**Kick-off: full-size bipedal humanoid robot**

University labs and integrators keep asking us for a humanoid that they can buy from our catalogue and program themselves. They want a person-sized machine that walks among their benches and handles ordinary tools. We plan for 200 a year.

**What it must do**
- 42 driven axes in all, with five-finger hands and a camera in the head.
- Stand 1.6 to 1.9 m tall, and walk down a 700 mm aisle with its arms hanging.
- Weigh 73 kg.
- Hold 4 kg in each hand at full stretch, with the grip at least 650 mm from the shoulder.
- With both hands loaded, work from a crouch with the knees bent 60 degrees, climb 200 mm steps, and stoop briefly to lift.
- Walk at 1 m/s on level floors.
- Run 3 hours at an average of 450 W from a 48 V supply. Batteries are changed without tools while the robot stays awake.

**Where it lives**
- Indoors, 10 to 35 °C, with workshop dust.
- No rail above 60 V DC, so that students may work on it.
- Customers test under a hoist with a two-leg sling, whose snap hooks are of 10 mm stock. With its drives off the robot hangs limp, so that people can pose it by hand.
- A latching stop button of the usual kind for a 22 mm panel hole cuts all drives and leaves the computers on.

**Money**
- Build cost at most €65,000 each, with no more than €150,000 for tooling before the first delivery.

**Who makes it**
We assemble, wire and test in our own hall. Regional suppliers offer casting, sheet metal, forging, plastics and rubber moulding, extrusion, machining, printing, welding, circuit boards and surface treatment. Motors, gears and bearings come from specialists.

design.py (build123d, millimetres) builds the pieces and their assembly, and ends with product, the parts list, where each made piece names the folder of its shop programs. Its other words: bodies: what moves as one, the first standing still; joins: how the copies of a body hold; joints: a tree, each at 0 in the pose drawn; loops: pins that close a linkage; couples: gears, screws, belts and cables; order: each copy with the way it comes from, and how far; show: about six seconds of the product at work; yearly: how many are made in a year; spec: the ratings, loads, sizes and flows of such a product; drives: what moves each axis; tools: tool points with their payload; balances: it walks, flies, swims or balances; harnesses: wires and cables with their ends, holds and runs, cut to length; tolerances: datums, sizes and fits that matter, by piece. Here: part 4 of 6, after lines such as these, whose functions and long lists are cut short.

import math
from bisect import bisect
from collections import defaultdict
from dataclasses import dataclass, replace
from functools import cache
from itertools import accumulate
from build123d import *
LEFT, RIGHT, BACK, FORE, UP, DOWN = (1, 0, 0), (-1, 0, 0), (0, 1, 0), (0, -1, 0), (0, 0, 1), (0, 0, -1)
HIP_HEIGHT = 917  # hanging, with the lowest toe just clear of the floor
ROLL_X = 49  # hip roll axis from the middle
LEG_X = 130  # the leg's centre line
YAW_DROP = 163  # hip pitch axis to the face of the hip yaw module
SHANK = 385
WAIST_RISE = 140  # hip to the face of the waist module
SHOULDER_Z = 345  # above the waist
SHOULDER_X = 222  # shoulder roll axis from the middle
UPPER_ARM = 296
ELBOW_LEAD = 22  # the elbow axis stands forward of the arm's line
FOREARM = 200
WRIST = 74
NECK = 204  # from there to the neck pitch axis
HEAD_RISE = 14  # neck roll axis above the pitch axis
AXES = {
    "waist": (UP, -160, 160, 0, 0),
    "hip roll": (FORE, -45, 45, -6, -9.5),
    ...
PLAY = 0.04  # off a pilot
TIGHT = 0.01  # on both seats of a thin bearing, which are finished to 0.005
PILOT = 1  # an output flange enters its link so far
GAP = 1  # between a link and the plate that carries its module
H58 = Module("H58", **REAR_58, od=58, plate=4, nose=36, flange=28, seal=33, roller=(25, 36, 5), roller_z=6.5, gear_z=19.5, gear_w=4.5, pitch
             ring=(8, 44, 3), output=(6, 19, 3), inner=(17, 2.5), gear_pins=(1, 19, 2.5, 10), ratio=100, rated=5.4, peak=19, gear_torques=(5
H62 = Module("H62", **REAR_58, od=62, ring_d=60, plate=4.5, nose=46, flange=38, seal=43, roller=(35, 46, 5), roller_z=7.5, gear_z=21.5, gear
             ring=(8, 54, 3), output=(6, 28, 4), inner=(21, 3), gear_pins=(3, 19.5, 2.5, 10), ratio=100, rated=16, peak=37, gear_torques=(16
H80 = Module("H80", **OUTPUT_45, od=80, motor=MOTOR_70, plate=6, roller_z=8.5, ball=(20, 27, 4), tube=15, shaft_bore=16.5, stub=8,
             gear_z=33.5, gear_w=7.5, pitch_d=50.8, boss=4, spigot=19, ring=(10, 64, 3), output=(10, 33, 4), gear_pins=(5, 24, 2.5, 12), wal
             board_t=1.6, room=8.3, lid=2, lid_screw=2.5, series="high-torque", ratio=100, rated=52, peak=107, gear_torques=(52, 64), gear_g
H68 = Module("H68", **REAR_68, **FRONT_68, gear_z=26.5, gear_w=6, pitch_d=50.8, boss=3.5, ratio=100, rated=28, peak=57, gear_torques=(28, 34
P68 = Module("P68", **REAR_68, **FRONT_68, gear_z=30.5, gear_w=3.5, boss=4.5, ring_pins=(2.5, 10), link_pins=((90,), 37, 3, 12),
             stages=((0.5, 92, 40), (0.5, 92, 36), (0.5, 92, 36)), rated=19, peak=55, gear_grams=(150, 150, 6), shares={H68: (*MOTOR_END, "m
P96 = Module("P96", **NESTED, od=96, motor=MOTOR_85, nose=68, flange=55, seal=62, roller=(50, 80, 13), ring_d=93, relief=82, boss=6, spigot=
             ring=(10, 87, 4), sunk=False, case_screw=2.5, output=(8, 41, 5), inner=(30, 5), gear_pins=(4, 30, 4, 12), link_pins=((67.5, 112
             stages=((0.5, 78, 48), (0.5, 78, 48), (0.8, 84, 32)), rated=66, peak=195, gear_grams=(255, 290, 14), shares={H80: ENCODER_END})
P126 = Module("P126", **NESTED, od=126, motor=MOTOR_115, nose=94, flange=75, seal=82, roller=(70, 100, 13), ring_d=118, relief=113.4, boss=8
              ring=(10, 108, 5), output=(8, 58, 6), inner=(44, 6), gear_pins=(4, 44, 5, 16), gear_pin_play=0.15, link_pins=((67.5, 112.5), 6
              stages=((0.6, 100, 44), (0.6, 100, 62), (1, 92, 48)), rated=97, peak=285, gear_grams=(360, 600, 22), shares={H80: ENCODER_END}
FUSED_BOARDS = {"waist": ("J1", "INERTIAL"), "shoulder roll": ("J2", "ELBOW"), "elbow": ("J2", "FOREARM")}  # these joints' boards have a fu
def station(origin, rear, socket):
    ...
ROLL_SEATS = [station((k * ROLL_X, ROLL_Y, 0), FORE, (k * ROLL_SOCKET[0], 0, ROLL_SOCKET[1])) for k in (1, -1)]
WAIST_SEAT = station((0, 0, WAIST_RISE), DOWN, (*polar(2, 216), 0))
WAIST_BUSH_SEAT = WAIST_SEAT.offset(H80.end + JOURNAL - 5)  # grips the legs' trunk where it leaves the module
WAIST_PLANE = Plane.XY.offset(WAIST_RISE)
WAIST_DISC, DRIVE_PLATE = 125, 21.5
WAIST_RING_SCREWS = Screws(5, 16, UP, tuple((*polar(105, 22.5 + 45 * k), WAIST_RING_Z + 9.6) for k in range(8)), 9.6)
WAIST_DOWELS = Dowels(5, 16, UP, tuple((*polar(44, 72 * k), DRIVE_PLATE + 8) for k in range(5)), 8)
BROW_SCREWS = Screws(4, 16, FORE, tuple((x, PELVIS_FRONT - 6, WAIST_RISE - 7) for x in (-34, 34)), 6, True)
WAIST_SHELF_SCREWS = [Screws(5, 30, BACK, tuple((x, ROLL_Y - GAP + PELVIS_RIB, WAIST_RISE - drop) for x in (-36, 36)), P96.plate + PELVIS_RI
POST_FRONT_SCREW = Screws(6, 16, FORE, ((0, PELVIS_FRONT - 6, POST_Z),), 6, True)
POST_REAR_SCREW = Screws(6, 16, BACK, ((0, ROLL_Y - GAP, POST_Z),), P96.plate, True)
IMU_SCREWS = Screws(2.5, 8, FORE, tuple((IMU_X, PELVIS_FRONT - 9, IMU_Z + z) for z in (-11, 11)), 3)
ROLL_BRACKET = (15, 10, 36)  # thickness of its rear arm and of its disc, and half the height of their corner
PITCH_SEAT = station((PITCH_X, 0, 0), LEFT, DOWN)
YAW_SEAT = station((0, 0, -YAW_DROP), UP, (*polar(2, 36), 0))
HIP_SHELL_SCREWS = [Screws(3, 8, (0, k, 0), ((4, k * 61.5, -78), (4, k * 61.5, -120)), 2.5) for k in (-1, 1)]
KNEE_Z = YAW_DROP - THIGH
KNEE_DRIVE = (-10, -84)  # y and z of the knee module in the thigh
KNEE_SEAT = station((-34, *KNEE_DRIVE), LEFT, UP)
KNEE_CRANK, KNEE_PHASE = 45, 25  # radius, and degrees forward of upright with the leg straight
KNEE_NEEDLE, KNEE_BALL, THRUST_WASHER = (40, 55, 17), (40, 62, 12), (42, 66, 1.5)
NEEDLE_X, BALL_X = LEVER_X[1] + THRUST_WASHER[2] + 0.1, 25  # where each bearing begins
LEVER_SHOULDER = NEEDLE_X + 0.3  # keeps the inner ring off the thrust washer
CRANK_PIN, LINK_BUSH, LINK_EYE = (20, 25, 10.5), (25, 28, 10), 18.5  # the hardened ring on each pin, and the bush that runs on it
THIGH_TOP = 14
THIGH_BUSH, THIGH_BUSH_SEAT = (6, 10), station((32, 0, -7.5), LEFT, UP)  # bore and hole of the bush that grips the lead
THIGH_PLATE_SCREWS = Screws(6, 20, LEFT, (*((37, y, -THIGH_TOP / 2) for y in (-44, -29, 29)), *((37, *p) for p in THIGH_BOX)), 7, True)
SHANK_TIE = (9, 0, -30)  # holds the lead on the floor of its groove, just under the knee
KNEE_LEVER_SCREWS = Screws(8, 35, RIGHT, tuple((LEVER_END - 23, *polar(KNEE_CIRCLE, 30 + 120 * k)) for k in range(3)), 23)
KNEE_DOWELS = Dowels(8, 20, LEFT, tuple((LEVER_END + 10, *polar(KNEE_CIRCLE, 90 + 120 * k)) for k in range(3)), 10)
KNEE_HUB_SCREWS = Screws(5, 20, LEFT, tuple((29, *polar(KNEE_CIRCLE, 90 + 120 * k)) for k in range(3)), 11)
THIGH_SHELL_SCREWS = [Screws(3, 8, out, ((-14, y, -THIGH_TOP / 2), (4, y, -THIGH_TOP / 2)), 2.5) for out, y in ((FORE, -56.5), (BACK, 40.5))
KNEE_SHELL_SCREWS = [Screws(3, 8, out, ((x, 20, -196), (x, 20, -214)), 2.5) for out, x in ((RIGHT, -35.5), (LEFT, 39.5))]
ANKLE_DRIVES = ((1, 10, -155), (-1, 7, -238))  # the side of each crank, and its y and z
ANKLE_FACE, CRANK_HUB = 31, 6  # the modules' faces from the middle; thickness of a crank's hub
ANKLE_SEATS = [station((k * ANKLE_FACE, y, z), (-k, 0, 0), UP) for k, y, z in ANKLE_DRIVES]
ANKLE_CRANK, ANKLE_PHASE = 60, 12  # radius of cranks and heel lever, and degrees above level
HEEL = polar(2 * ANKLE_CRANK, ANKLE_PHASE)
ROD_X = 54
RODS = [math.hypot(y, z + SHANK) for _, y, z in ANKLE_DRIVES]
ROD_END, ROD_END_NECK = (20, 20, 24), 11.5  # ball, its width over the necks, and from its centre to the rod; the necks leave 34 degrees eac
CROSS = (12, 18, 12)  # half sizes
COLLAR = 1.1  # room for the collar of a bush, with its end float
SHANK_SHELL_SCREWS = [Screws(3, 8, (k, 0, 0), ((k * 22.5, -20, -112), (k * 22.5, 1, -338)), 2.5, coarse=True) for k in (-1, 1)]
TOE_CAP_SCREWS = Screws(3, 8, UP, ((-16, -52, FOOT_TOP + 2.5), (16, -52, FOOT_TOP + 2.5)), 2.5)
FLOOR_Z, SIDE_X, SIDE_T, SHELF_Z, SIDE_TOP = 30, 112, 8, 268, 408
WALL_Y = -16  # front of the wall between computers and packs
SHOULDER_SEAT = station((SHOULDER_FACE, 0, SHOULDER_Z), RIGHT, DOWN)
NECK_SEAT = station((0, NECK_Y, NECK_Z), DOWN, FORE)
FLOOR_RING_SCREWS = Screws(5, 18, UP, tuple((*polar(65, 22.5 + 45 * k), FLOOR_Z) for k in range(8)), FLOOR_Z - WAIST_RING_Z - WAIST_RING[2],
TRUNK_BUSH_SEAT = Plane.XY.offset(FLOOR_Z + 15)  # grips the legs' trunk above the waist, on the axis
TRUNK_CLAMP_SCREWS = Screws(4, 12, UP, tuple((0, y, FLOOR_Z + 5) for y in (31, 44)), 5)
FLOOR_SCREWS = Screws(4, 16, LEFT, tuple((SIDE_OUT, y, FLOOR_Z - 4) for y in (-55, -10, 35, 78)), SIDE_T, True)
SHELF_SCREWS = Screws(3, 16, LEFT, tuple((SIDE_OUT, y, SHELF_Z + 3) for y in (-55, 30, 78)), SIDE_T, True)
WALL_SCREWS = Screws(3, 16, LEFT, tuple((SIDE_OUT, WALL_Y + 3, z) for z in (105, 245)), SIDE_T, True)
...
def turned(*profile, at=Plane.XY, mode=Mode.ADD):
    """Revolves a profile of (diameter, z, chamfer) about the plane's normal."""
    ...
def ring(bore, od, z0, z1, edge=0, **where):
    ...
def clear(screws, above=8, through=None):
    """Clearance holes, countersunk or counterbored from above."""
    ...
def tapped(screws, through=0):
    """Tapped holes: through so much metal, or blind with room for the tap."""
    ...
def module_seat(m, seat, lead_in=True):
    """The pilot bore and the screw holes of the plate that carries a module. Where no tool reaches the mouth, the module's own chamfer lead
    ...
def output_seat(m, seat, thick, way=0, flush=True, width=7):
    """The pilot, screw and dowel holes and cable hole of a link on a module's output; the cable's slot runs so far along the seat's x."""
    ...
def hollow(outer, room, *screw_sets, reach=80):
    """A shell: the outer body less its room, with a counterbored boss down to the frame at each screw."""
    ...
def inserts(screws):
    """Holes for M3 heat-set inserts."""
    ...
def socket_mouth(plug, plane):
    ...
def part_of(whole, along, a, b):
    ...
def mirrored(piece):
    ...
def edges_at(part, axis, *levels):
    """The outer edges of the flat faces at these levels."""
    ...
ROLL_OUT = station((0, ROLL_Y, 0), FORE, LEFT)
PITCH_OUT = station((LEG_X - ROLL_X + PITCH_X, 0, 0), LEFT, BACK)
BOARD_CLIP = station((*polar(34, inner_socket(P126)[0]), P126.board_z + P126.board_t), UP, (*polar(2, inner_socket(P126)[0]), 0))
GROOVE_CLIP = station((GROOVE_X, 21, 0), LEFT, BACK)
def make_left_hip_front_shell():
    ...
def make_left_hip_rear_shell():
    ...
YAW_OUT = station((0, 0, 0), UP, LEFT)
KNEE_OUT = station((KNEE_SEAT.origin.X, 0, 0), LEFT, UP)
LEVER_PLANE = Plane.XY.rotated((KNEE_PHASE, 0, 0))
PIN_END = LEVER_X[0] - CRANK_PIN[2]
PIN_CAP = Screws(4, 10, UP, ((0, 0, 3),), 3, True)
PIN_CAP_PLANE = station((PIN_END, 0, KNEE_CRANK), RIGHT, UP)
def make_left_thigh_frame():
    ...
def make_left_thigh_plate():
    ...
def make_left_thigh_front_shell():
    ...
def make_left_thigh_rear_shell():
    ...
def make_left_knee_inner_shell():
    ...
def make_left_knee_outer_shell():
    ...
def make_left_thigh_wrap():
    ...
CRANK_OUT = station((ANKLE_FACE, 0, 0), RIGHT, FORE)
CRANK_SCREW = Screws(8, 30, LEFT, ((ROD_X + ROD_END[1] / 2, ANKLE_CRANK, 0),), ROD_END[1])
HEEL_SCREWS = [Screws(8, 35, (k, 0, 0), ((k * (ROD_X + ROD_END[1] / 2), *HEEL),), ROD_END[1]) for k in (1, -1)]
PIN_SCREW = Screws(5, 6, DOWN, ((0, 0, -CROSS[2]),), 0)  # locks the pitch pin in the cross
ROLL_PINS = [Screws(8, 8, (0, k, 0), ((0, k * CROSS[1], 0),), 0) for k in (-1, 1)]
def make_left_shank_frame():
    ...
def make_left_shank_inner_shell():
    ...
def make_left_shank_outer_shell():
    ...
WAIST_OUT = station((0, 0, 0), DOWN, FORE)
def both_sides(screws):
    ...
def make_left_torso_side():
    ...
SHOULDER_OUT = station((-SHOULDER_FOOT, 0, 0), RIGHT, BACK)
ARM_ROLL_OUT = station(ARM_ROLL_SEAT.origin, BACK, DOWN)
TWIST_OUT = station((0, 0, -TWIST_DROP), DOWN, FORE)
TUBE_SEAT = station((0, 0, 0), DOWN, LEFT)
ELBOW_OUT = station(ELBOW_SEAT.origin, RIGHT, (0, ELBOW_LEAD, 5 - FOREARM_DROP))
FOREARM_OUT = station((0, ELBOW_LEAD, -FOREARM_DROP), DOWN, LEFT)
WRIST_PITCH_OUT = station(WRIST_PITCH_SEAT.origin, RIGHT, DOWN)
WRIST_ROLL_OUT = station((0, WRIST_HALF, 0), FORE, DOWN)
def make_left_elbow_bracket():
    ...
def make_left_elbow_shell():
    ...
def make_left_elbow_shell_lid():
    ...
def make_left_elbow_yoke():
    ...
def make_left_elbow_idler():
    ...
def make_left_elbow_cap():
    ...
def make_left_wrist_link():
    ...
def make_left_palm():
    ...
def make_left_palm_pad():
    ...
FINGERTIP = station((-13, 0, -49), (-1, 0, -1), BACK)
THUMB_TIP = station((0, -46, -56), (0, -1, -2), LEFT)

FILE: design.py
def make_thumb():
    with BuildPart() as part:
        pad("x", -10, 10, belt((0, 0, 8), (-34, -34, 9), (-50, -64, 6), (-28, -48, -5)))
        fillet(edges_at(part, Axis.X, -10, 10), 3)
        cut("x", -3.1, 3.1, block(-10, 10, -7, 10))
        cut("x", -11, 11, disc(3.1))
        cut(THUMB_TIP, 0, 30, block(-14, 14, -14, 14))
    return part.part


# Neck and head

COLUMN_OUT = station((0, 0, 0), DOWN, BACK)
NOD_OUT = station((NOD_X, 0, NECK), RIGHT, DOWN)
TILT_OUT = station((0, TILT_Y, HEAD_RISE), FORE, UP)


def make_neck_column():
    with BuildPart() as part:
        turned((H58.cable_hole, PILOT), (H58.flange + PLAY, PILOT), (H58.flange + PLAY, 0, 0.3), (46, 0, 1), (46, 34), (60, COLUMN - 9), (80, COLUMN - 9, 1), (80, COLUMN, 1), (34, COLUMN, 0.5), (34, COLUMN_FLOOR), (H58.cable_hole, COLUMN_FLOOR))
        clear(H58.output_screws(COLUMN_FLOOR).on(COLUMN_OUT))
        tapped(FORK_SCREWS)
    return part.part


def make_neck_fork():
    inner, outer = FORK_X
    with BuildPart() as part:
        pad("y", -13, 13, outline((-outer, NECK), (-outer, COLUMN + 52, 90), (-24, COLUMN), (24, COLUMN), (outer, COLUMN + 52, 90), (outer, NECK), (inner, NECK),
                                  (inner, COLUMN + 54, 82), (20, COLUMN + 11, 14), (-20, COLUMN + 11, 14), (-inner, COLUMN + 54, 82), (-inner, NECK)))
        pad("y", -26, 26, block(-22, 22, COLUMN, COLUMN + 6))
        for x in (-outer, inner):
            pad("x", x, x + outer - inner, belt((0, NECK, 17), (-13, NECK - 30, 0), (13, NECK - 30, 0)))
        cut("z", COLUMN, COLUMN + 14, disc(14))
        output_seat(H58, NOD_OUT, outer - NOD_X, way=34)
        cut("x", -outer, -inner, disc(22, (0, NECK)))
        tapped(FORK_IDLER_SCREWS, through=outer - inner)
        clear(FORK_SCREWS, above=0)
    return part.part


def make_neck_idler():
    z, flange = H58.end + 0.5, NOD_X + FORK_X[1]
    with BuildPart() as part:
        turned((H58.ball[1] - TIGHT, z, 0.3), (22 - PLAY, z, 0.5), (22 - PLAY, flange), (34, flange), (34, flange + 3, 0.5), (16, flange + 3, 0.5), (16, z + 4), (H58.ball[1] - TIGHT, z + 4), at=NOD_OUT)
        clear(FORK_IDLER_SCREWS, above=0)
    return part.part


def make_neck_gimbal():
    x = NOD_X - GAP
    with BuildPart() as part:
        pad("x", x - H58.plate, x, belt((0, 0, 29), (TILT_Y + 8, HEAD_RISE + 18, 0), (TILT_Y + 8, HEAD_RISE - 18, 0)))
        pad("y", TILT_Y, TILT_Y + 8, belt((0, HEAD_RISE, 18), (x, HEAD_RISE - 18, 0), (x, HEAD_RISE + 18, 0)))
        module_seat(H58, NOD_SEAT)
        output_seat(H58, TILT_OUT, 8, way=30)
    return part.part

def make_camera_carrier():
    y = TILT_Y - GAP
    with BuildPart() as part:
        pad("y", y - H58.plate, y, belt((0, 0, 29), (-32, SHELF_TOP, 0), (32, SHELF_TOP, 0)))
        pad("y", CAMERA_Y - 10, y, block(-32, 32, SHELF_TOP - 4, SHELF_TOP))
        pad("y", CAMERA_Y - 10, CAMERA_Y + 6, block(-32, 32, SHELF_TOP, SHELF_TOP + 12))
        module_seat(H58, TILT_SEAT, False)
        clear(CAMERA_SCREWS)
        tapped(HEAD_FRONT_SCREWS, through=4)
    return part.part


def make_depth_camera():
    width, depth, height = CAMERA
    z = SHELF_TOP + 12
    with BuildPart() as part:
        pad("y", CAMERA_Y - depth / 2, CAMERA_Y + depth / 2, block(-width / 2, width / 2, z, z + height, 10))
        cut("y", CAMERA_Y - depth / 2, CAMERA_Y - depth / 2 + 1, disc(10, *((x, z + height / 2) for x in (-47.5, -24, 12, 47.5))))
        tapped(CAMERA_SCREWS)
        socket_mouth("USB-C", CAMERA_SOCKET)
    return part.part


HEAD_ENDS = dict(start=(14, "flat"), end=(24, "flat"))


@cache
def head_body(wall):
    return lying(HEAD_ROWS, wall, **HEAD_ENDS)


def head_window(which, inset):
    i = inset
    with BuildPart() as part:
        if which == "visor":
            pad("y", -160, -124 - i, outline((i - 73, i - 36, 8), (73 - i, i - 36, 8), (72 - i, 45 - i, 22 - i), (i - 72, 45 - i, 22 - i)))
        elif which == "crown":
            pad("z", 44, 90, block(i - 62, 62 - i, i - 112, HEAD_SEAM - 8 - i, 20 - i))
        else:
            pad("x", *sorted((which * 74, which * 110)), belt((-14, 11, 32 - i), (-62, 15, 28 - i)))
    return part.part


def head_panel(which):
    with BuildPart() as part:
        add(head_body(0))
        add(head_window(which, 0.3), mode=Mode.INTERSECT)
        add(head_body(1.5), mode=Mode.SUBTRACT)
        if which == "visor":
            cut("y", -160, -120, block(-56, 56, SHELF_TOP + 15, SHELF_TOP + 38, 9))
            cut("y", -160, HEAD_ROWS[0][0] + 0.4, block(*VISOR_FIELD))
            cut("y", -160, -120, disc(4, *VISOR_HOLES))
    return part.part


def make_visor():
    return head_panel("visor")


def make_crown_panel():
    return head_panel("crown")


def make_left_ear_panel():
    return head_panel(1)


@cache
def head_shell():
    with BuildPart() as lugs:
        for x, _, z in HEAD_REAR_SCREWS.seats:
            pad("y", HEAD_SEAM - 9, 60, slot((x, z), (1.5 * x, 1.5 * z), 11))
    with BuildPart() as part:
        hollow(head_body(0), head_body(3).cut(lugs.part), HEAD_FRONT_SCREWS)
        cut("z", -60, -24, block(-78, 78, -47, 80, 16))
        for which in ("visor", "crown", 1, -1):
            add(head_window(which, 0).cut(head_body(1.6)), mode=Mode.SUBTRACT)
            add(head_window(which, 4), mode=Mode.SUBTRACT)
        clear(HEAD_REAR_SCREWS, above=60)
        inserts(HEAD_REAR_SCREWS)
    return part.part


def make_head_front_shell():
    return part_of(head_shell(), "y", -200, HEAD_SEAM)


def make_head_rear_shell():
    return part_of(head_shell(), "y", HEAD_SEAM, 200)


def make_arm_wrap():
    with BuildPart() as part:
        ring(ARM_TUBE[0], ARM_TUBE[0] + 2 * WRAP, 0, ARM_BAND, 1)
    return part.part


# The right side


def make_right_thigh_frame():
    return mirrored(make_left_thigh_frame())


def make_right_thigh_plate():
    return mirrored(make_left_thigh_plate())


def make_right_wrist_link():
    return mirrored(make_left_wrist_link())


def make_right_torso_side():
    return mirrored(make_left_torso_side())


def make_right_shank_frame():
    return mirrored(make_left_shank_frame())


def make_right_elbow_bracket():
    return mirrored(make_left_elbow_bracket())


def make_right_elbow_yoke():
    return mirrored(make_left_elbow_yoke())


def make_right_elbow_idler():
    return mirrored(make_left_elbow_idler())


def make_right_hip_front_shell():
    return mirrored(make_left_hip_front_shell())


def make_right_hip_rear_shell():
    return mirrored(make_left_hip_rear_shell())


def make_right_thigh_front_shell():
    return mirrored(make_left_thigh_front_shell())


def make_right_thigh_rear_shell():
    return mirrored(make_left_thigh_rear_shell())


def make_right_knee_inner_shell():
    return mirrored(make_left_knee_inner_shell())


def make_right_knee_outer_shell():
    return mirrored(make_left_knee_outer_shell())


def make_right_shank_inner_shell():
    return mirrored(make_left_shank_inner_shell())


def make_right_shank_outer_shell():
    return mirrored(make_left_shank_outer_shell())


def make_right_elbow_shell():
    return mirrored(make_left_elbow_shell())


def make_right_elbow_shell_lid():
    return mirrored(make_left_elbow_shell_lid())


def make_right_elbow_cap():
    return mirrored(make_left_elbow_cap())


def make_right_ear_panel():
    return mirrored(make_left_ear_panel())


def make_right_palm():
    return mirrored(make_left_palm())


def make_right_palm_pad():
    return mirrored(make_left_palm_pad())


def make_right_thigh_wrap():
    return mirrored(make_left_thigh_wrap())


# The robot put together: where each copy lies, what it moves with, and the order in which it is fitted

PLACES, BODIES = defaultdict(list), defaultdict(list)
JOINS, JOINTS, LOOPS, COUPLES, DRIVES, ORDER, TOOLS = [], [], [], [], [], [], []
SCREWS, DOWELS, BEARINGS, BOARDS, LINKS, TIES = {}, {}, {}, {}, {}, {}


class Link:
    """A body. Points are given as for the left side; side -1 mirrors them."""

    def __init__(self, name, frame, side=1):
        self.name, self.frame, self.side, self.has = name, frame, side, {}
        LINKS.setdefault(name, self)

    def flank(self, side):
        other = Link(self.name, self.frame, side)
        other.has = self.has
        return other

    def at(self, plane):
        """The same body."""
        return Link(self.name, self.place(plane))

    def mirror(self, v):
        x, y, z = v
        return Vector(self.side * x, y, z)

    def point(self, p):
        return [round(c, 4) for c in (self.frame * Pos(self.mirror(p))).position]

    def way(self, v):
        return [round(c, 7) for c in (self.frame * Pos(self.mirror(v))).position - self.frame.position]

    def place(self, plane):
        return self.frame * Plane(origin=self.mirror(plane.origin), x_dir=self.mirror(plane.x_dir), z_dir=self.mirror(plane.z_dir)).location

    def add(self, piece, plane=None):
        """Without a plane the piece lies as drawn, and a piece named Left has a Right one."""
        kind = piece.replace("Left", "Right") if self.side < 0 and plane is None else piece
        PLACES[kind].append(self.frame if plane is None else self.place(plane))
        copy = f"{kind}-{len(PLACES[kind])}"
        BODIES[self.name].append(copy)
        self.has[piece] = copy
        return copy

    def hinge(self, joint, name, origin, axis, angle=0, limits=None):
        x, y, z = axis
        axis = Vector(x, self.side * y, self.side * z)
        frame = self.frame * Pos(self.mirror(origin))
        JOINTS.append({"name": joint, "type": "hinge", "on": self.name, "moves": name, "at": self.point(origin), "axis": [round(c, 7) for c in (frame * Pos(axis)).position - frame.position]})
        if limits:
            JOINTS[-1]["range"] = [limits[0] - angle, limits[1] - angle]
        link = Link(name, frame * Location((0, 0, 0), axis, angle), self.side)
        link.joint, link.angle = JOINTS[-1], angle
        return link

    def next(self, axis_name, name, origin, hand=""):
        axis, low, high, *angles = AXES[axis_name]
        return self.hinge(hand + axis_name, hand + name, origin, axis, angles[self.side < 0], (low, high))


class Bench:
    """The steps that build one group."""

    def __init__(self, name=None):
        self.name, self.steps = name, [] if name else ORDER

    def put(self, what, link=None, way=None, travel=150, path=None, **words):
        if isinstance(what, Bench):
            ORDER.append({"group": what.name, "steps": what.steps})
            what = "@" + what.name
        step = {"put": [what] if isinstance(what, str) else list(what), **words}
        if path:
            step["path"] = [link.way(move) for move in path]
        elif way is not None:
            step.update({"from": link.way(way), "travel": travel})
        self.steps.append(step)
        return what

    def fit(self, link, piece, way=None, plane=None, **how):
        return self.put(link.add(piece, plane), link, way, **how)

    def screw(self, link, *sets):
        for screws in sets:
            SCREWS[screws.piece] = screws
            self.put([link.add(screws.piece, Plane(origin=s, z_dir=screws.out)) for s in screws.seats], link, screws.out, screws.length + 12)

    def dowel(self, link, dowels, host):
        DOWELS[dowels.piece] = dowels
        copies = [link.add(dowels.piece, Plane(origin=s, z_dir=dowels.out)) for s in dowels.seats]
        JOINS.extend([copy, host, "press"] for copy in self.put(copies, link, dowels.out, dowels.length + 12))

    def tie_mount(self, link, name, host, at, out, along, path=None):
        TIES[name, link.side] = link, Plane(origin=at, z_dir=out, x_dir=Vector(along).cross(Vector(out)))
        TIES[name, link.side] += (self.fit(link, "Tie mount", out, TIES[name, link.side][1], travel=30, path=path),)
        join("glue", (TIES[name, link.side][2], link.has[host]))

    def inserts(self, link, screws, host):
        copies = [link.add("Heat-set insert", Plane(origin=s, z_dir=screws.out).offset(-screws.grip)) for s in screws.seats]
        JOINS.extend([copy, host, "press"] for copy in self.put(copies, link, screws.out, 20))

    def bearing(self, kind, sizes, inner, outer, way, travel=150):
        """way is in the outer ring's link."""
        return self.put(bearing_rings(kind, sizes, inner, outer), outer[0], way, travel)


def bearing_rings(kind, sizes, inner, outer):
    """inner and outer: each ring's link and plane."""
    name = f"{kind} bearing {sizes[0]}x{sizes[1]}x{sizes[2]}"
    BEARINGS[name] = kind, sizes
    return [inner[0].add(name + " inner ring", inner[1]), outer[0].add(name + " outer ring", outer[1])]


def join(how, *pairs):
    JOINS.extend([a, b, how] for a, b in pairs)


def joint_module(m, joint, case, seat, turning, out):
    """Builds a module: its housing is on the link case at seat, its output on the link turning at out."""
    name = joint["name"]
    line, motor, spindle, rear = Bench(name + " module"), Bench(name + " motor"), Bench(name + " spindle"), seat.z_dir
    rotor = Link(name + " rotor", case.frame, case.side)

    def take(link, piece):
        return link.add(f"{m.owner(piece).name} {piece}", (out if link is turning else seat).offset(m.shift(piece)))

    housing = line.put(take(case, "gear housing"))
    inner, outer = line.bearing("Crossed roller", m.roller, (turning, out.offset(m.roller_z)), (case, seat.offset(m.roller_z)), rear)
    join("press", (line.put(take(case, "lip seal"), case, -rear), housing))
    flange = line.put(take(turning, "output flange"), case, -rear)
    join("press", (inner, flange), (outer, housing))
    line.dowel(turning, m.gear_dowels.on(out), flange)
    if m.planetary:
        line.dowel(case, m.ring_dowels.on(seat), housing)
    else:
        line.put([take(case, "bearing spacer"), take(turning, "clamp disc")], case, rear)
    ring_gear, driven = line.put([take(case, "gear ring"), take(turning, "gear output")], case, rear)
    line.screw(turning, m.gear_screws.on(out))
    tube = line.put(take(turning, "cable tube"), case, rear)

    shaft = spindle.put(take(rotor, "rotor shaft"))
    magnets = spindle.put(take(rotor, "magnet rotor"), case, rear)
    front = spindle.bearing("Ball", m.ball, (rotor, seat.offset(m.front_ball_z)), (case, seat.offset(m.front_ball_z)), -rear)
    last = spindle.bearing("Ball", m.ball, (rotor, seat.offset(m.rear_ball_z)), (case, seat.offset(m.rear_ball_z)), rear)
    barrel = motor.put(take(case, "motor housing"))
    windings = motor.put(take(case, "stator"), case, rear)
    motor.put(spindle, case, rear)
    driver = (spindle if m.nested else motor).put(take(rotor, "gear input"), case, -rear)  # the shaft stands on its bare rear end meanwhile
    line.put(motor, case, rear)
    line.screw(case, m.case_screws.on(seat))

    shield, drive = Bench(name + " shield"), Bench(name + " driver")  # the front bearing locates the rotor, and the rear one slides under the wave washer
    join("press", (shield.put(take(case, "bearing shield")), shield.fit(case, f"Wave washer {m.ball[1]}", -rear, seat.offset(m.wave_z))))
    line.put(shield, case, rear)
    fast = line.put(take(rotor, "rotor encoder ring"), case, rear)
    slow = line.put(take(turning, "output encoder ring"), case, rear)
    axis = name.removeprefix("left ").removeprefix("right ")
    board = drive.fit(case, f"{axis.capitalize() if axis in FUSED_BOARDS else m.rear.name} driver board", plane=seat.offset(m.board_z))
    join("press", (drive.put(take(case, "cable guide"), case, -rear), board))
    clip = drive.fit(case.at(seat), "Cable clip", UP, BOARD_CLIP) if axis == "hip pitch" else None
    if clip:
        join("glue", (clip, board))
    line.put(drive, case, rear)
    line.screw(case.at(seat), m.board_screws)
    cover = line.put(take(case, "rear cover"), case, rear)
    line.screw(case.at(seat), m.cover_screws)
    join("glue" if m.nested else "press", (driver, shaft))
    join("press", (front[0], shaft), (last[0], shaft))
    join("glue", (front[1], ring_gear if m.nested else barrel), (tube, flange), (windings, barrel), (magnets, shaft), (fast, shaft), (slow, tube))
    join("solder", (windings, board))

    JOINTS.append({"name": rotor.name, "type": "hinge", "on": case.name, "moves": rotor.name, "at": case.point(seat.origin), "axis": joint["axis"]})
    ratio = m.ratio * (1 if m.planetary else -1) * (1 if joint["on"] == case.name else -1)
    COUPLES.append({"follows": rotor.name, "drive": name, "ratio": ratio, "between": [driver, driven], "unit": True})
    DRIVES.append({"joint": name, "by": [windings, magnets], "rated": m.rated, "peak": m.peak, "speed": round(6 * m.motor.rpm / m.ratio), "brake": False})
    BOARDS[name] = dict(copy=board, cover=cover, clip=clip, module=m, case=case.at(seat), fused=FUSED_BOARDS.get(axis, (None, None)))
    return line


def mount(line, m, joint, case, seat, turning, out, **how):
    line.put(joint_module(m, joint, case, seat, turning, out), case, seat.z_dir, **how)
    line.screw(case, m.mount.on(seat))
    if m.link_dowels:
        line.dowel(turning, m.link_dowels.on(out), turning.has[f"{m.name} output flange"])


def idler(line, m, case, seat, link, out, piece, screws, plane=None):
    """The second cheek of a hinge, on a bearing on the module's rear journal."""
    z = m.end + 0.5
    inner, outer = line.bearing("Ball", m.ball, (case, seat.offset(z)), (link, out.offset(z)), out.z_dir)
    cover = BOARDS[(link if link.joint["on"] == case.name else case).joint["name"]]["cover"]
    join("press", (inner, cover), (outer, line.fit(link, piece, out.z_dir, plane)))
    line.screw(link, screws)


def build_shank(shank, hand):
    line, shoe = Bench(hand + "shank"), Bench(hand + "foot")
    frame = line.fit(shank, "Left shank frame")
    cross = shank.next("ankle pitch", "ankle cross", (0, 0, -SHANK), hand)
    foot = cross.next("ankle roll", "foot", (0, 0, 0), hand)
    for k in (1, -1):
        bush = line.fit(shank, "Ankle pitch bush", plane=station((k * (CROSS[0] + COLLAR), 0, -SHANK), (k, 0, 0), UP), path=[(-k * 10, 0, 0), (0, 0, -60)])
        join("press", (bush, frame))
    join("press", (line.fit(cross, "Ankle cross", DOWN), line.fit(cross, "Ankle pitch pin", LEFT, Plane.YZ)))
    line.fit(cross, "Set screw", DOWN, station(PIN_SCREW.seats[0], DOWN, LEFT))
    plate = shoe.fit(foot, "Foot")
    for k in (1, -1):
        join("press", (shoe.fit(foot, "Ankle roll bush", plane=station((0, k * (CROSS[1] + COLLAR), 0), (0, k, 0), UP), path=[(0, -k * 12, 0), (0, 0, 80)]), plate))
    join("glue", (shoe.fit(foot, "Sole", DOWN), plate))
    line.put(shoe, foot, DOWN)
    for pin in ROLL_PINS:
        line.fit(cross, "Ankle roll pin", pin.out, station(pin.seats[0], pin.out, UP), travel=200)
    join("press", (line.fit(foot.flank(1), "Heel shaft", LEFT), plate))
    line.fit(foot, "Toe cap", path=[(0, 0, 5), (0, -160, 0)])
    line.screw(foot, TOE_CAP_SCREWS)
    cranks = []
    for (k, y, z), seat, which in zip(ANKLE_DRIVES, ANKLE_SEATS, ("outer", "inner")):
        low, high = AXES["ankle pitch"][1:3]
        crank = shank.hinge(f"{hand}{which} ankle drive", f"{hand}{which} crank", (0, y, z), LEFT, cross.angle + ANKLE_PHASE, (low + ANKLE_PHASE, high + ANKLE_PHASE))
        cranks.append(crank.flank(k * shank.side))
        mount(line, P68, crank.joint, shank, seat, cranks[-1], CRANK_OUT)
    line.tie_mount(shank, "shank", "Left shank frame", SHANK_TIE, LEFT, DOWN)
    for piece, screws in zip(("Left shank inner shell", "Left shank outer shell"), SHANK_SHELL_SCREWS):
        line.fit(shank, piece, screws.out)
        line.screw(shank, screws)
    join("glue", (line.fit(shank, "Ankle cover", LEFT, ANKLE_SEATS[1]), BOARDS[hand + "inner ankle drive"]["cover"]))
    for (k, y, z), crank, length, heel_screw, which, piece in zip(ANKLE_DRIVES, cranks, RODS, HEEL_SCREWS, ("outer", "inner"), ("Long ankle rod", "Short ankle rod")):
        line.fit(crank, "Ankle crank", LEFT, Plane(origin=(0, 0, 0), x_dir=LEFT, z_dir=(0, 0, crank.side)))
        line.screw(crank, P68.output_screws(CRANK_HUB).on(CRANK_OUT))
        if k > 0:
            join("press", (line.fit(crank, "Cable bush", LEFT, station((ANKLE_FACE + PILOT, 0, 0), LEFT, UP)), crank.has["Ankle crank"]))
        top, low = Vector(crank.point((ROD_X, ANKLE_CRANK, 0))), Vector(foot.point((k * ROD_X, *HEEL)))
        rod = Link(f"{hand}{which} rod", Plane(origin=(top + low) / 2, x_dir=shank.way(LEFT), z_dir=top - low).location)
        strut = Bench(rod.name)
        strut.fit(rod, piece)
        for end, link, centre in ((1, crank, (ROD_X, ANKLE_CRANK, 0)), (-1, foot, (k * ROD_X, *HEEL))):
            eye = station((0, 0, end * length / 2), (0, 0, end), LEFT)
            strut.fit(rod, "Lock nut", eye.z_dir, eye.offset(-ROD_END[2]))
            strut.put([rod.add("Rod end eye", eye), link.add("Rod end ball", station(centre, LEFT, UP))], rod, eye.z_dir)
        line.put(strut, crank, LEFT)
        line.screw(crank, CRANK_SCREW)
        line.screw(foot, heel_screw)
        JOINTS.append({"name": rod.name, "type": "ball", "on": crank.name, "moves": rod.name, "at": list(top), "axis": rod.way(UP), "range": {"tilt": [-110, 110], "lean": [-110, 110], "turn": [-30, 30]}})
        LOOPS.append({"type": "ball", "between": [rod.name, foot.name], "at": list(low), "axis": shank.way(LEFT)})
    return line


def build_leg(pelvis, hand):
    line = Bench(hand + "leg")
    bracket = pelvis.next("hip roll", "hip bracket", (ROLL_X, 0, 0), hand)
    hip = bracket.next("hip pitch", "hip", (LEG_X - ROLL_X, 0, 0), hand)
    thigh = hip.next("hip yaw", "thigh", (0, 0, -YAW_DROP), hand)
    shank = thigh.next("knee", "shank", (0, 0, KNEE_Z), hand)
    low, high = AXES["knee"][1:3]
    crank = thigh.hinge(hand + "knee drive", hand + "knee crank", (0, *KNEE_DRIVE), LEFT, shank.angle + KNEE_PHASE, (low + KNEE_PHASE, high + KNEE_PHASE))
    link = crank.hinge(hand + "knee link", hand + "knee link", (0, 0, KNEE_CRANK), LEFT, -crank.angle)

    line.fit(hip, "Hip frame", plane=Plane.XY)
    mount(line, P96, thigh.joint, hip, YAW_SEAT, thigh, YAW_OUT, path=[(0, 0, 9.2), (150, 0, 0)])
    mount(line, P126, hip.joint, hip, PITCH_SEAT, bracket, PITCH_OUT)
    angle = Bench(bracket.name)
    join("glue", (angle.fit(bracket, "Hip roll bracket", plane=Plane(origin=(0, 0, 0), x_dir=LEFT, z_dir=(0, 0, pelvis.side))), angle.fit(bracket, "Cable clip", LEFT, GROOVE_CLIP)))
    line.put(angle, bracket, RIGHT)
    line.screw(bracket, P126.output_screws(ROLL_BRACKET[1]).on(PITCH_OUT))
    frame = line.fit(thigh, "Left thigh frame", DOWN)
    line.screw(thigh, P96.output_screws(THIGH_TOP, flush=False).on(YAW_OUT))
    mount(line, P126, crank.joint, thigh, KNEE_SEAT, crank, KNEE_OUT)
    DRIVES[-1]["joint"] = hand + "knee"  # the module turns the crank, and the parallelogram the knee, 1 to 1
    throw = Bench(crank.name)
    web = throw.fit(crank, "Knee crank", plane=Plane.XY)
    join("press", (throw.fit(crank, "Knee pin ring", RIGHT, PIN_CAP_PLANE), web))
    line.put(throw, crank, RIGHT)
    line.screw(crank, P126.output_screws(9).on(KNEE_OUT))

    inside = bearing_rings("Needle", KNEE_NEEDLE, (shank, station((LEVER_SHOULDER, 0, 0), LEFT, UP)), (thigh, station((NEEDLE_X, 0, KNEE_Z), LEFT, UP)))
    line.put(inside[1], thigh, RIGHT)
    line.put(build_shank(shank, hand), shank, DOWN, 400)
    axle = Bench(hand + "knee lever")
    lever = axle.fit(shank, "Knee lever", plane=LEVER_PLANE)
    washer = axle.fit(thigh, "Knee thrust washer", LEFT, station((NEEDLE_X, 0, KNEE_Z), RIGHT, UP))
    axle.put(inside[0], shank, LEFT)
    axle.dowel(shank, KNEE_DOWELS.on(LEVER_PLANE), lever)
    join("press", (axle.fit(shank, "Knee pin ring", RIGHT, Plane(LEVER_PLANE.location * PIN_CAP_PLANE.location)), lever))
    line.put(axle, shank, RIGHT)
    line.screw(shank, KNEE_LEVER_SCREWS.on(LEVER_PLANE))
    cheek = Bench(hand + "thigh plate")  # the bearing is pressed in by its outer ring; the hub follows with the inner ring on an anvil, through the plate's bore
    plate = cheek.fit(thigh, "Left thigh plate")
    outside = cheek.bearing("Ball", KNEE_BALL, (shank, station((BALL_X, 0, 0), LEFT, UP)), (thigh, station((BALL_X, 0, KNEE_Z), LEFT, UP)), LEFT)
    hub = cheek.fit(shank, "Knee hub", LEFT, Plane.XY)
    line.put(cheek, thigh, LEFT)
    line.screw(shank, KNEE_HUB_SCREWS)
    line.screw(thigh, THIGH_PLATE_SCREWS)
    join("press", (line.fit(thigh, "Thigh cable bush", LEFT, THIGH_BUSH_SEAT), plate))
    line.tie_mount(thigh, "thigh", "Left thigh plate", (37, 4, -200), LEFT, DOWN)
    join("glue", (washer, frame))
    join("press", (inside[0], lever), (inside[1], frame), (outside[0], hub), (outside[1], plate))

    rod, lower, x = Bench(link.name), (-KNEE_DRIVE[0], KNEE_Z - KNEE_DRIVE[1]), PIN_END + (CRANK_PIN[2] - LINK_BUSH[2]) / 2
    bar = rod.fit(link, "Knee link", plane=station((x, 0, 0), LEFT, (0, *lower)))
    for spot in ((0, 0), lower):
        join("press", (rod.fit(link, "Knee link bush", RIGHT, station((x, *spot), LEFT, UP)), bar))
    line.put(rod, link, RIGHT)
    for body, screw in ((crank, PIN_CAP.on(PIN_CAP_PLANE)), (shank, PIN_CAP.on(PIN_CAP_PLANE).on(LEVER_PLANE))):
        line.fit(body, "Knee pin cap", RIGHT, station(screw.seats[0], RIGHT, UP).offset(-screw.grip))
        line.screw(body, screw)
    LOOPS.append({"between": [link.name, shank.name], "at": link.point((-48, *lower)), "axis": link.joint["axis"]})

    for body, pieces, sets in ((thigh, ("knee inner", "knee outer"), KNEE_SHELL_SCREWS), (thigh, ("thigh front", "thigh rear"), THIGH_SHELL_SCREWS), (hip, ("hip front", "hip rear"), HIP_SHELL_SCREWS)):
        for piece, screws in zip(pieces, sets):
            line.fit(body, f"Left {piece} shell", screws.out, path=[(0, -3.2, -7.5), (-150, 0, 0)] * (piece == "knee inner"))  # hooked over the lever
            line.screw(body, screws)
    join("tie", (line.fit(thigh, "Left thigh wrap", in_place="wound"), thigh.has["Left thigh front shell"]))  # closed by hook and loop, and drawn without its overlap
    return line, bracket


def build_hand(wrist, hand):
    """A bought hand. The linked second joint of each finger is drawn stiff"""
    base = Link(wrist.name, wrist.frame * Pos(0, 0, HAND_Z), wrist.side)
    palm = base.add("Left palm")
    parts = [palm, base.add("Left palm pad")]
    for name, (y, z) in zip(("index", "middle", "ring", "little"), KNUCKLES):
        finger = base.hinge(f"{hand}{name} finger", f"{hand}{name} finger", (FINGER_X, y, z), BACK, FINGER_CURL, (0, FINGER_RANGE))
        parts += [finger.add("Finger", Plane.XY), finger.add("Fingertip", FINGERTIP)]
        DRIVES.append({"joint": finger.name, "by": [palm, parts[-2]], "rated": 0.6, "peak": 1, "speed": 200})
    root = base.hinge(hand + "thumb swing", hand + "thumb root", THUMB_ROOT, DOWN, THUMB_SWING, (0, 75))
    thumb = root.hinge(hand + "thumb bend", hand + "thumb", (0, 0, -16), LEFT, THUMB_BEND, (0, 35))
    parts += [root.add("Thumb root"), thumb.add("Thumb"), thumb.add("Fingertip", THUMB_TIP)]
    DRIVES.append({"joint": hand + "thumb swing", "by": [palm, parts[-3]], "rated": 0.8, "peak": 1.5, "speed": 130})
    DRIVES.append({"joint": hand + "thumb bend", "by": parts[-3:-1], "rated": 0.8, "peak": 1.5, "speed": 130})
    TOOLS.append({"on": palm, "at": base.point((-20, 0, -90)), "payload_kg": 4})
    wrist.has["Left palm"] = palm
    return parts

def build_arm(line, torso, hand):
    root, upper, elbow_group, lower, wrist_group, cuff, grip = (Bench(hand + n) for n in ("shoulder", "upper arm", "elbow", "forearm", "wrist", "wrist link", "hand"))
    shoulder = torso.next("shoulder pitch", "shoulder", (SHOULDER_X, 0, SHOULDER_Z), hand)
    yoke = shoulder.next("shoulder roll", "shoulder yoke", (0, 0, 0), hand)
    arm = yoke.next("arm twist", "upper arm", (0, 0, -TWIST_DROP), hand)
    arm_end = Link(arm.name, arm.frame * Pos(0, -ELBOW_LEAD, TWIST_DROP - UPPER_ARM), arm.side)
    elbow = arm_end.next("elbow", "elbow yoke", (0, 0, 0), hand)
    forearm = elbow.next("forearm twist", "forearm", FOREARM_OUT.origin, hand)
    forearm_end = Link(forearm.name, forearm.frame * Pos(0, 0, FOREARM_DROP - FOREARM), arm.side)
    link = forearm_end.next("wrist pitch", "wrist link", (0, 0, 0), hand)
    wrist = link.next("wrist roll", "hand", (0, 0, -WRIST), hand)

    root.fit(torso, "Shoulder cup", plane=Plane.XY)
    mount(root, H80, shoulder.joint, torso, SHOULDER_SEAT, shoulder, SHOULDER_OUT)
    line.put(root, torso, LEFT)
    line.screw(torso, CUP_SCREWS)
    line.fit(shoulder, "Shoulder bracket", LEFT, Plane(origin=(0, 0, 0), x_dir=LEFT, z_dir=(0, 0, torso.side)))
    line.screw(shoulder, H80.output_screws(16).on(SHOULDER_OUT))
    line.tie_mount(shoulder, "shoulder", "Shoulder bracket", (-49, 20, -5), UP, BACK, path=[(0, 0, 1), (0, 30, 0)])
    mount(line, H80, yoke.joint, shoulder, ARM_ROLL_SEAT, yoke, ARM_ROLL_OUT)

    tube = upper.fit(arm, "Upper arm tube", plane=Plane.XY)
    mount(upper, H68, arm.joint, arm, TUBE_SEAT, yoke, TWIST_OUT, travel=220)
    upper.fit(yoke, "Shoulder yoke", UP)
    upper.screw(yoke, H68.output_screws(12).on(TWIST_OUT))
    upper.tie_mount(yoke, "yoke", "Shoulder yoke", (4.5, -29.5, -52), RIGHT, BACK, path=[(-1, 0, 0), (0, 0, 30)])

    elbow_group.fit(arm_end, "Left elbow bracket")
    mount(elbow_group, H68, elbow.joint, arm_end, ELBOW_SEAT, elbow, ELBOW_OUT)
    upper.put(elbow_group, arm, DOWN)
    upper.screw(arm, *ARM_TUBE_SCREWS)
    for piece, screws in zip(("Left elbow shell", "Left elbow shell lid"), ELBOW_SHELL_SCREWS):
        upper.fit(arm_end, piece, screws.out)
        upper.screw(arm_end, screws)

    lower.fit(forearm, "Forearm tube", plane=Plane.XY)
    mount(lower, H62, forearm.joint, forearm, TUBE_SEAT, elbow, FOREARM_OUT)
    lower.fit(elbow, "Left elbow yoke", UP)
    lower.screw(elbow, H62.output_screws(10).on(FOREARM_OUT))
    lower.tie_mount(elbow, "elbow", "Left elbow yoke", (20, ELBOW_LEAD + 4, 10 - FOREARM_DROP), UP, RIGHT)
    upper.put(lower, elbow, LEFT)
    upper.screw(elbow, H68.output_screws(ELBOW_CHEEK).on(ELBOW_OUT))
    idler(upper, H68, arm_end, ELBOW_SEAT, elbow, ELBOW_OUT, "Left elbow idler", ELBOW_IDLER_SCREWS)

    wrist_group.fit(forearm_end, "Wrist bracket", plane=Plane.XY)
    mount(wrist_group, H62, link.joint, forearm_end, WRIST_PITCH_SEAT, link, WRIST_PITCH_OUT)
    upper.put(wrist_group, forearm, DOWN)
    upper.screw(forearm, *FOREARM_TUBE_SCREWS)
    cuff.fit(link, "Left wrist link")
    cuff.tie_mount(link, "wrist", "Left wrist link", (WRIST_HALF + WRIST_CHEEK, -10, -20), LEFT, DOWN)
    mount(cuff, H62, wrist.joint, link, WRIST_ROLL_SEAT, wrist, WRIST_ROLL_OUT)
    upper.put(cuff, link, LEFT)
    upper.screw(link, H62.output_screws(WRIST_CHEEK).on(WRIST_PITCH_OUT))
    idler(upper, H62, forearm_end, WRIST_PITCH_SEAT, link, WRIST_PITCH_OUT, "Wrist idler", WRIST_IDLER_SCREWS, Plane.XY)

    grip.fit(wrist, "Hand yoke")
    grip.tie_mount(wrist, "hand", "Hand yoke", (0, WRIST_HALF + WRIST_CHEEK, -42), BACK, DOWN)
    grip.fit(wrist, "Force sensor", DOWN)
    grip.screw(wrist, SENSOR_SCREWS)
    grip.put(build_hand(wrist, hand), wrist, DOWN)
    grip.screw(wrist, *HAND_SCREWS)
    upper.put(grip, wrist, BACK)
    upper.screw(wrist, H62.output_screws(WRIST_CHEEK).on(WRIST_ROLL_OUT))
    idler(upper, H62, link, WRIST_ROLL_SEAT, wrist, WRIST_ROLL_OUT, "Hand idler", HAND_IDLER_SCREWS)

    for side in (1, -1):
        upper.fit(elbow.flank(side), "Left elbow cap", LEFT)
        upper.screw(elbow.flank(side), ELBOW_CAP_SCREWS)
    for k in range(2):  # closed by hook and loop, and drawn without its overlap
        join("tie", (upper.fit(arm, "Arm wrap", plane=Plane.XY.offset(1 - ARM_TUBE[2] + k * ARM_BAND_PITCH), in_place="wound"), tube))

    line.put(upper, yoke, FORE)
    line.screw(yoke, H80.output_screws(SHOULDER_CHEEK).on(ARM_ROLL_OUT))
    idler(line, H80, shoulder, ARM_ROLL_SEAT, yoke, ARM_ROLL_OUT, "Shoulder idler", SHOULDER_IDLER_SCREWS)
    for piece, screws in zip(("Shoulder front shell", "Shoulder rear shell"), SHOULDER_SHELL_SCREWS):
        line.fit(yoke, piece, screws.out)
        line.screw(yoke, screws)


def build_head(torso):
    line, core, face = Bench("head and neck"), Bench("head core"), Bench("face")
    neck = torso.next("neck yaw", "neck", NECK_SEAT.origin)
    gimbal = neck.next("neck pitch", "neck gimbal", (0, 0, NECK))
    head = gimbal.next("neck roll", "head", (0, 0, HEAD_RISE))
    core.fit(head, "Camera carrier")
    mount(core, H58, head.joint, head, TILT_SEAT, gimbal, TILT_OUT, path=[(0, -6.5, 0), (0, 0, 100)])
    core.fit(gimbal, "Neck gimbal", BACK)
    core.screw(gimbal, H58.output_screws(8).on(TILT_OUT))
    mount(core, H58, gimbal.joint, gimbal, NOD_SEAT, neck, NOD_OUT)
    core.fit(head, "Depth camera", UP)
    core.screw(head, CAMERA_SCREWS)
    line.fit(neck, "Neck fork")
    line.put(core, neck, path=[(-3, 0, 0), (0, -150, 0)])
    line.screw(neck, H58.output_screws(FORK_X[1] - NOD_X).on(NOD_OUT))
    idler(line, H58, gimbal, NOD_SEAT, neck, NOD_OUT, "Neck idler", FORK_IDLER_SCREWS)
    shell = face.fit(head, "Head front shell")
    face.inserts(head, HEAD_REAR_SCREWS, shell)
    for link, piece, way in ((head, "Visor", FORE), (head, "Crown panel", UP), (head, "Left ear panel", LEFT), (head.flank(-1), "Left ear panel", LEFT)):
        join("glue", (face.fit(link, piece, way), shell))
    return line, face, neck, head


def build_robot():
    line, frame, chest, back = Bench(), Bench("pelvis front"), Bench("chest"), Bench("back")
    pelvis = Link("pelvis", Pos(0, 0, HIP_HEIGHT))
    torso = pelvis.next("waist", "torso", (0, 0, WAIST_RISE))
    flanks = [(torso.flank(1), "left "), (torso.flank(-1), "right ")]
    line.fit(pelvis, "Pelvis frame")
    line.fit(pelvis, "Waist shelf", FORE)
    line.screw(pelvis, *WAIST_SHELF_SCREWS)
    legs = [build_leg(pelvis.flank(side), hand) for side, hand in ((1, "left "), (-1, "right "))]
    mount(line, H80, torso.joint, pelvis, WAIST_SEAT, torso, WAIST_OUT, travel=220)
    join("press", (line.fit(pelvis, "Waist cable bush", DOWN, WAIST_BUSH_SEAT, travel=20), pelvis.has["H80 rear cover"]))
    for _, bracket in legs:
        mount(line, P96, bracket.joint, pelvis.flank(bracket.side), ROLL_SEATS[0], bracket, ROLL_OUT)
    line.fit(pelvis, "Pelvis post", FORE)
    line.screw(pelvis, POST_REAR_SCREW)
    frame.fit(pelvis, "Pelvis front")
    frame.fit(pelvis, "Inertial unit", FORE)
    frame.screw(pelvis, IMU_SCREWS)
    line.put(frame, pelvis, FORE)
    line.screw(pelvis, BROW_SCREWS, POST_FRONT_SCREW)

    plate = Bench("waist drive plate")
    plate.dowel(torso, WAIST_DOWELS, plate.fit(torso, "Waist drive plate"))
    line.put(plate, torso, UP)
    line.screw(torso, H80.output_screws(DRIVE_PLATE).on(WAIST_OUT))
    line.put([torso.add("Waist bearing inner ring"), pelvis.add("Waist bearing outer ring", WAIST_PLANE)], torso, UP)
    line.screw(pelvis, WAIST_RING_SCREWS.on(WAIST_PLANE))
    line.fit(torso, "Torso floor", UP)
    line.screw(torso, FLOOR_RING_SCREWS)
    clamp = line.fit(torso, "Trunk clamp", UP)
    line.screw(torso, TRUNK_CLAMP_SCREWS)
    join("press", (line.fit(torso, "Waist cable bush", UP, TRUNK_BUSH_SEAT), clamp))
    line.fit(torso, "Power board", UP, POWER_PLANE)
    line.screw(torso, POWER_SCREWS)
    for flank, _ in flanks:
        line.fit(flank, "Left torso side", LEFT)
        line.screw(flank, FLOOR_SCREWS)
        for name, z in (("low", 125), ("high", 215)):
            line.tie_mount(flank, name, "Left torso side", (SIDE_X, -63, z), RIGHT, UP)
    for piece, screws in (("Torso wall", WALL_SCREWS), ("Torso shelf", SHELF_SCREWS)):
        line.fit(torso, piece, BACK, travel=220)
        line.screw(torso, *both_sides(screws))
    for flank, _ in flanks:
        line.fit(flank, "Battery dock", FORE, DOCK_SEAT, travel=60)
        line.screw(flank, DOCK_SCREWS.on(DOCK_SEAT))
    line.tie_mount(torso, "shelf", "Torso shelf", (-52, 3, SHELF_Z + 6), UP, (1, 1, 0))
    line.put([torso.add("Computer", Plane((x, WALL_Y, COMPUTER_Z))) for x in COMPUTER_X], torso, FORE)
    line.screw(torso, COMPUTER_SCREWS)
    line.fit(torso, "Air shroud", FORE)
    line.put([torso.add("Fan", Plane((x, FAN_Y, SHELF_Z + 6))) for x in COMPUTER_X], torso, UP)
    line.screw(torso, SHROUD_SCREWS, FAN_SCREWS)

    head_line, face, neck, head = build_head(torso)
    yoke = Bench("neck bridge")
    yoke.fit(torso, "Neck bridge")
    yoke.tie_mount(torso, "bridge", "Neck bridge", (52, 52, 434), BACK, UP)
    for flank, hand in flanks:
        bar, feet = Bench(hand + "lifting bar"), [station(BAR_SEAT.from_local_coords((k * BAR[1] / 2, 0, 0)), BAR_SEAT.z_dir, BACK) for k in (1, -1)]
        bar.fit(flank, "Lifting bar", plane=BAR_SEAT)
        bar.put([flank.add("Thin bar nut", foot) for foot in feet], flank, -BAR_SEAT.z_dir, 40)
        yoke.put(bar, flank, BAR_SEAT.z_dir)
        yoke.put([flank.add("Bar nut", foot.offset(-BRIDGE_T - BAR_NUTS[1])) for foot in feet], flank, -BAR_SEAT.z_dir, 40)
    mount(yoke, H58, neck.joint, torso, NECK_SEAT, neck, COLUMN_OUT)
    yoke.fit(neck, "Neck column", UP)
    yoke.screw(neck, H58.output_screws(COLUMN_FLOOR).on(COLUMN_OUT))
    line.put(yoke, torso, UP)
    line.screw(torso, *both_sides(BRIDGE_SCREWS))

    for leg, bracket in legs:
        line.put(leg, bracket, path=[(0, 10, 0), (400, 0, 0)])
        line.screw(bracket, P96.output_screws(ROLL_BRACKET[0]).on(ROLL_OUT))
    for flank, hand in flanks:
        build_arm(line, flank, hand)
    line.put(head_line, neck, UP)
    line.screw(neck, FORK_SCREWS)
    line.put(face, head, FORE, 250)
    line.fit(head, "Head rear shell", BACK)
    line.screw(head, HEAD_FRONT_SCREWS, HEAD_REAR_SCREWS)

    line.fit(torso, "Loudspeaker", FORE)
    line.screw(torso, SPEAKER_SCREWS)
    for flank, _ in flanks:  # a pack slides on its rail onto its dock, and is changed without tools while the other keeps the robot up
        line.fit(torso, "Battery pack", BACK, Plane((flank.side * PACK_X, PACK_Y, FLOOR_Z)))
        line.put([flank.add("Thumb screw", station(s, BACK, LEFT)) for s in PACK_SCREW.seats], flank, BACK, 30)
    back.fit(torso, "Back cover")
    back.fit(torso, "Stop button", BACK, STOP_PLANE)
    back.fit(torso, "Stop button nut", FORE, STOP_PLANE)
    line.put(back, torso, BACK)
    line.screw(torso, BACK_SCREWS)
    plate = chest.fit(torso, "Chest plate")
    chest.inserts(torso, LAMP_SCREWS, plate)
    chest.inserts(torso, MIC_SCREWS, plate)
    chest.fit(torso, "Lamp board", FORE, LAMP_PLANE)
    chest.fit(torso, "Microphone bar", UP)
    chest.screw(torso, LAMP_SCREWS, MIC_SCREWS)
    line.put(chest, torso, FORE)
    line.screw(torso, CHEST_SCREWS)


POWER_PLANE = Plane((0, POWER_BOARD[2], FLOOR_Z + 5))
LAMP_PLANE = station((0, LAMP_Y, LAMP_Z), FORE, LEFT)
STOP_PLANE = station((0, STOP_Y + 1, STOP_Z), BACK, LEFT)
build_robot()


# Wiring
# No rail exceeds 60 V.
# BUS: 48 V from both packs in parallel, 80 A each: one alone outlasts any branch's fuse, and the two carry all branches (108 A) or a
#   jump (124 A). Each has its fuse, its charging socket and a protection board on the waist's CAN pair, which joins it to the bus once
#   their voltages agree. Braking current goes back into the packs; if they are full or off, a chopper on the power board (R13, R14)
#   holds the rail at 57 V while the drives short their windings.
#   BUS feeds PC (5 A fuse: three computers, which give 5 V to camera, loudspeaker and microphones) and AUX (0.5 A: three fans, chest
#   lamp and the stop button's second contact).
# +48V: BUS through two banks of transistors in series, with MID between them. The stop button's first contact holds the first bank on by
#   closing to GND, its second the second by closing to AUX; either cuts every drive, and the computers stay up. The motion computer reads
#   MID, the rail and the second contact (RUN), and can pull RUN low but not high. At each start the button is pressed and released, and the
#   computer holds RUN low until it has seen both contacts open and each bank block alone.
#   Six branches, each with its fuse and a CAN pair from the motion computer, which shares each branch's current out among its drives.
#   A leg has 30 A rms, and 60 A for the one second of a jump; the knee's board has a fuse of 10 A for the ankles. An arm has 15 A, of which
#   a shoulder takes 7 at rated torque and speed; the shoulder roll's board passes 10 A on to twist and elbow, and the elbow's 5 A to the
#   forearm. The waist has 10 A, and passes 2 A on. No wire steps down behind its fuse.
# A branch runs from driver board to driver board through the hollow joints, in fine-stranded PTFE wire, and parts at a plug outside the
#   rear covers between any two modules. In waist, hips, shoulders and upper arms the wires lie loose side by side (only the CAN pair is
#   twisted), straight at the middle of the joint's range.
#   Each board drives the stator whose leads are soldered into it and reads the two encoder rings under it; there are no brakes.
#   The arm branches end at force sensor and hand, the waist branch at the inertial unit.

GAUGES = {"LEG": (3, "AWG16"), "ANKLE": (2, "AWG20"), "WAIST": (1, "1.5 mm2"), "INERTIAL": (1, "AWG22"), "ARM": (2, "AWG18"), "ELBOW": (2, "AWG20"), "FOREARM": (1, "AWG22"), "NECK": (1, "AWG26")}  # wires to a pole, and their size
CONTACTS = {"Pico-Lock": dict(amps=5.5, mm2=0.55), "Mega-Fit": dict(amps=23, mm2=4), "Micro-Fit": dict(amps=11, mm2=1.5)}  # the last are Micro-Fit+
HARNESSES = []
FREE_LENGTHS = {
    "shoulder lead": [120, 28],
    "yoke lead": [115],
    "arm twist tail": [28, 113],
    "upper arm lead": [170],
    "elbow lead": [101],
    "forearm twist tail": [32, 103],
    "forearm lead": [100],
    "wrist lead": [95, 70],
    "hand lead": [120, 37],
    "palm lead": [45],
    "hip bracket lead": [130],
    "hip pitch tail": [60, 125, 13.1],
    "hip lead": [75],
    "thigh lead": [145, 37],
    "knee lead": [65, 112, 128],
    "shank lead": [88, 75],
    "waist trunk": [130, 17, 80, 75, 80, 75, 80, 16],
    "inertial unit lead": [115],
    "neck lead": [95],
    "neck pitch tail": [125, 135],
    "head lead": [135],
    "pack lead": [50, 85],
    "left torso loom": [90, 110, 90, 95, 80, 75, 65, 125, 180],
    "right torso loom": [90, 105, 100, 95, 80, 75, 100, 75, 115],
    "computer supply": [25, 80, 60, 100],
    "bus lead": [110],
    "monitor lead": [110],
    "network lead": [37],
    "loudspeaker lead": [105],
    "microphone lead": [115],
    "lamp lead": [215],
    "camera cable": [160, 205, 215],
}


def contacts(plug):
    return next((rating for name, rating in CONTACTS.items() if plug.startswith(name)), {})
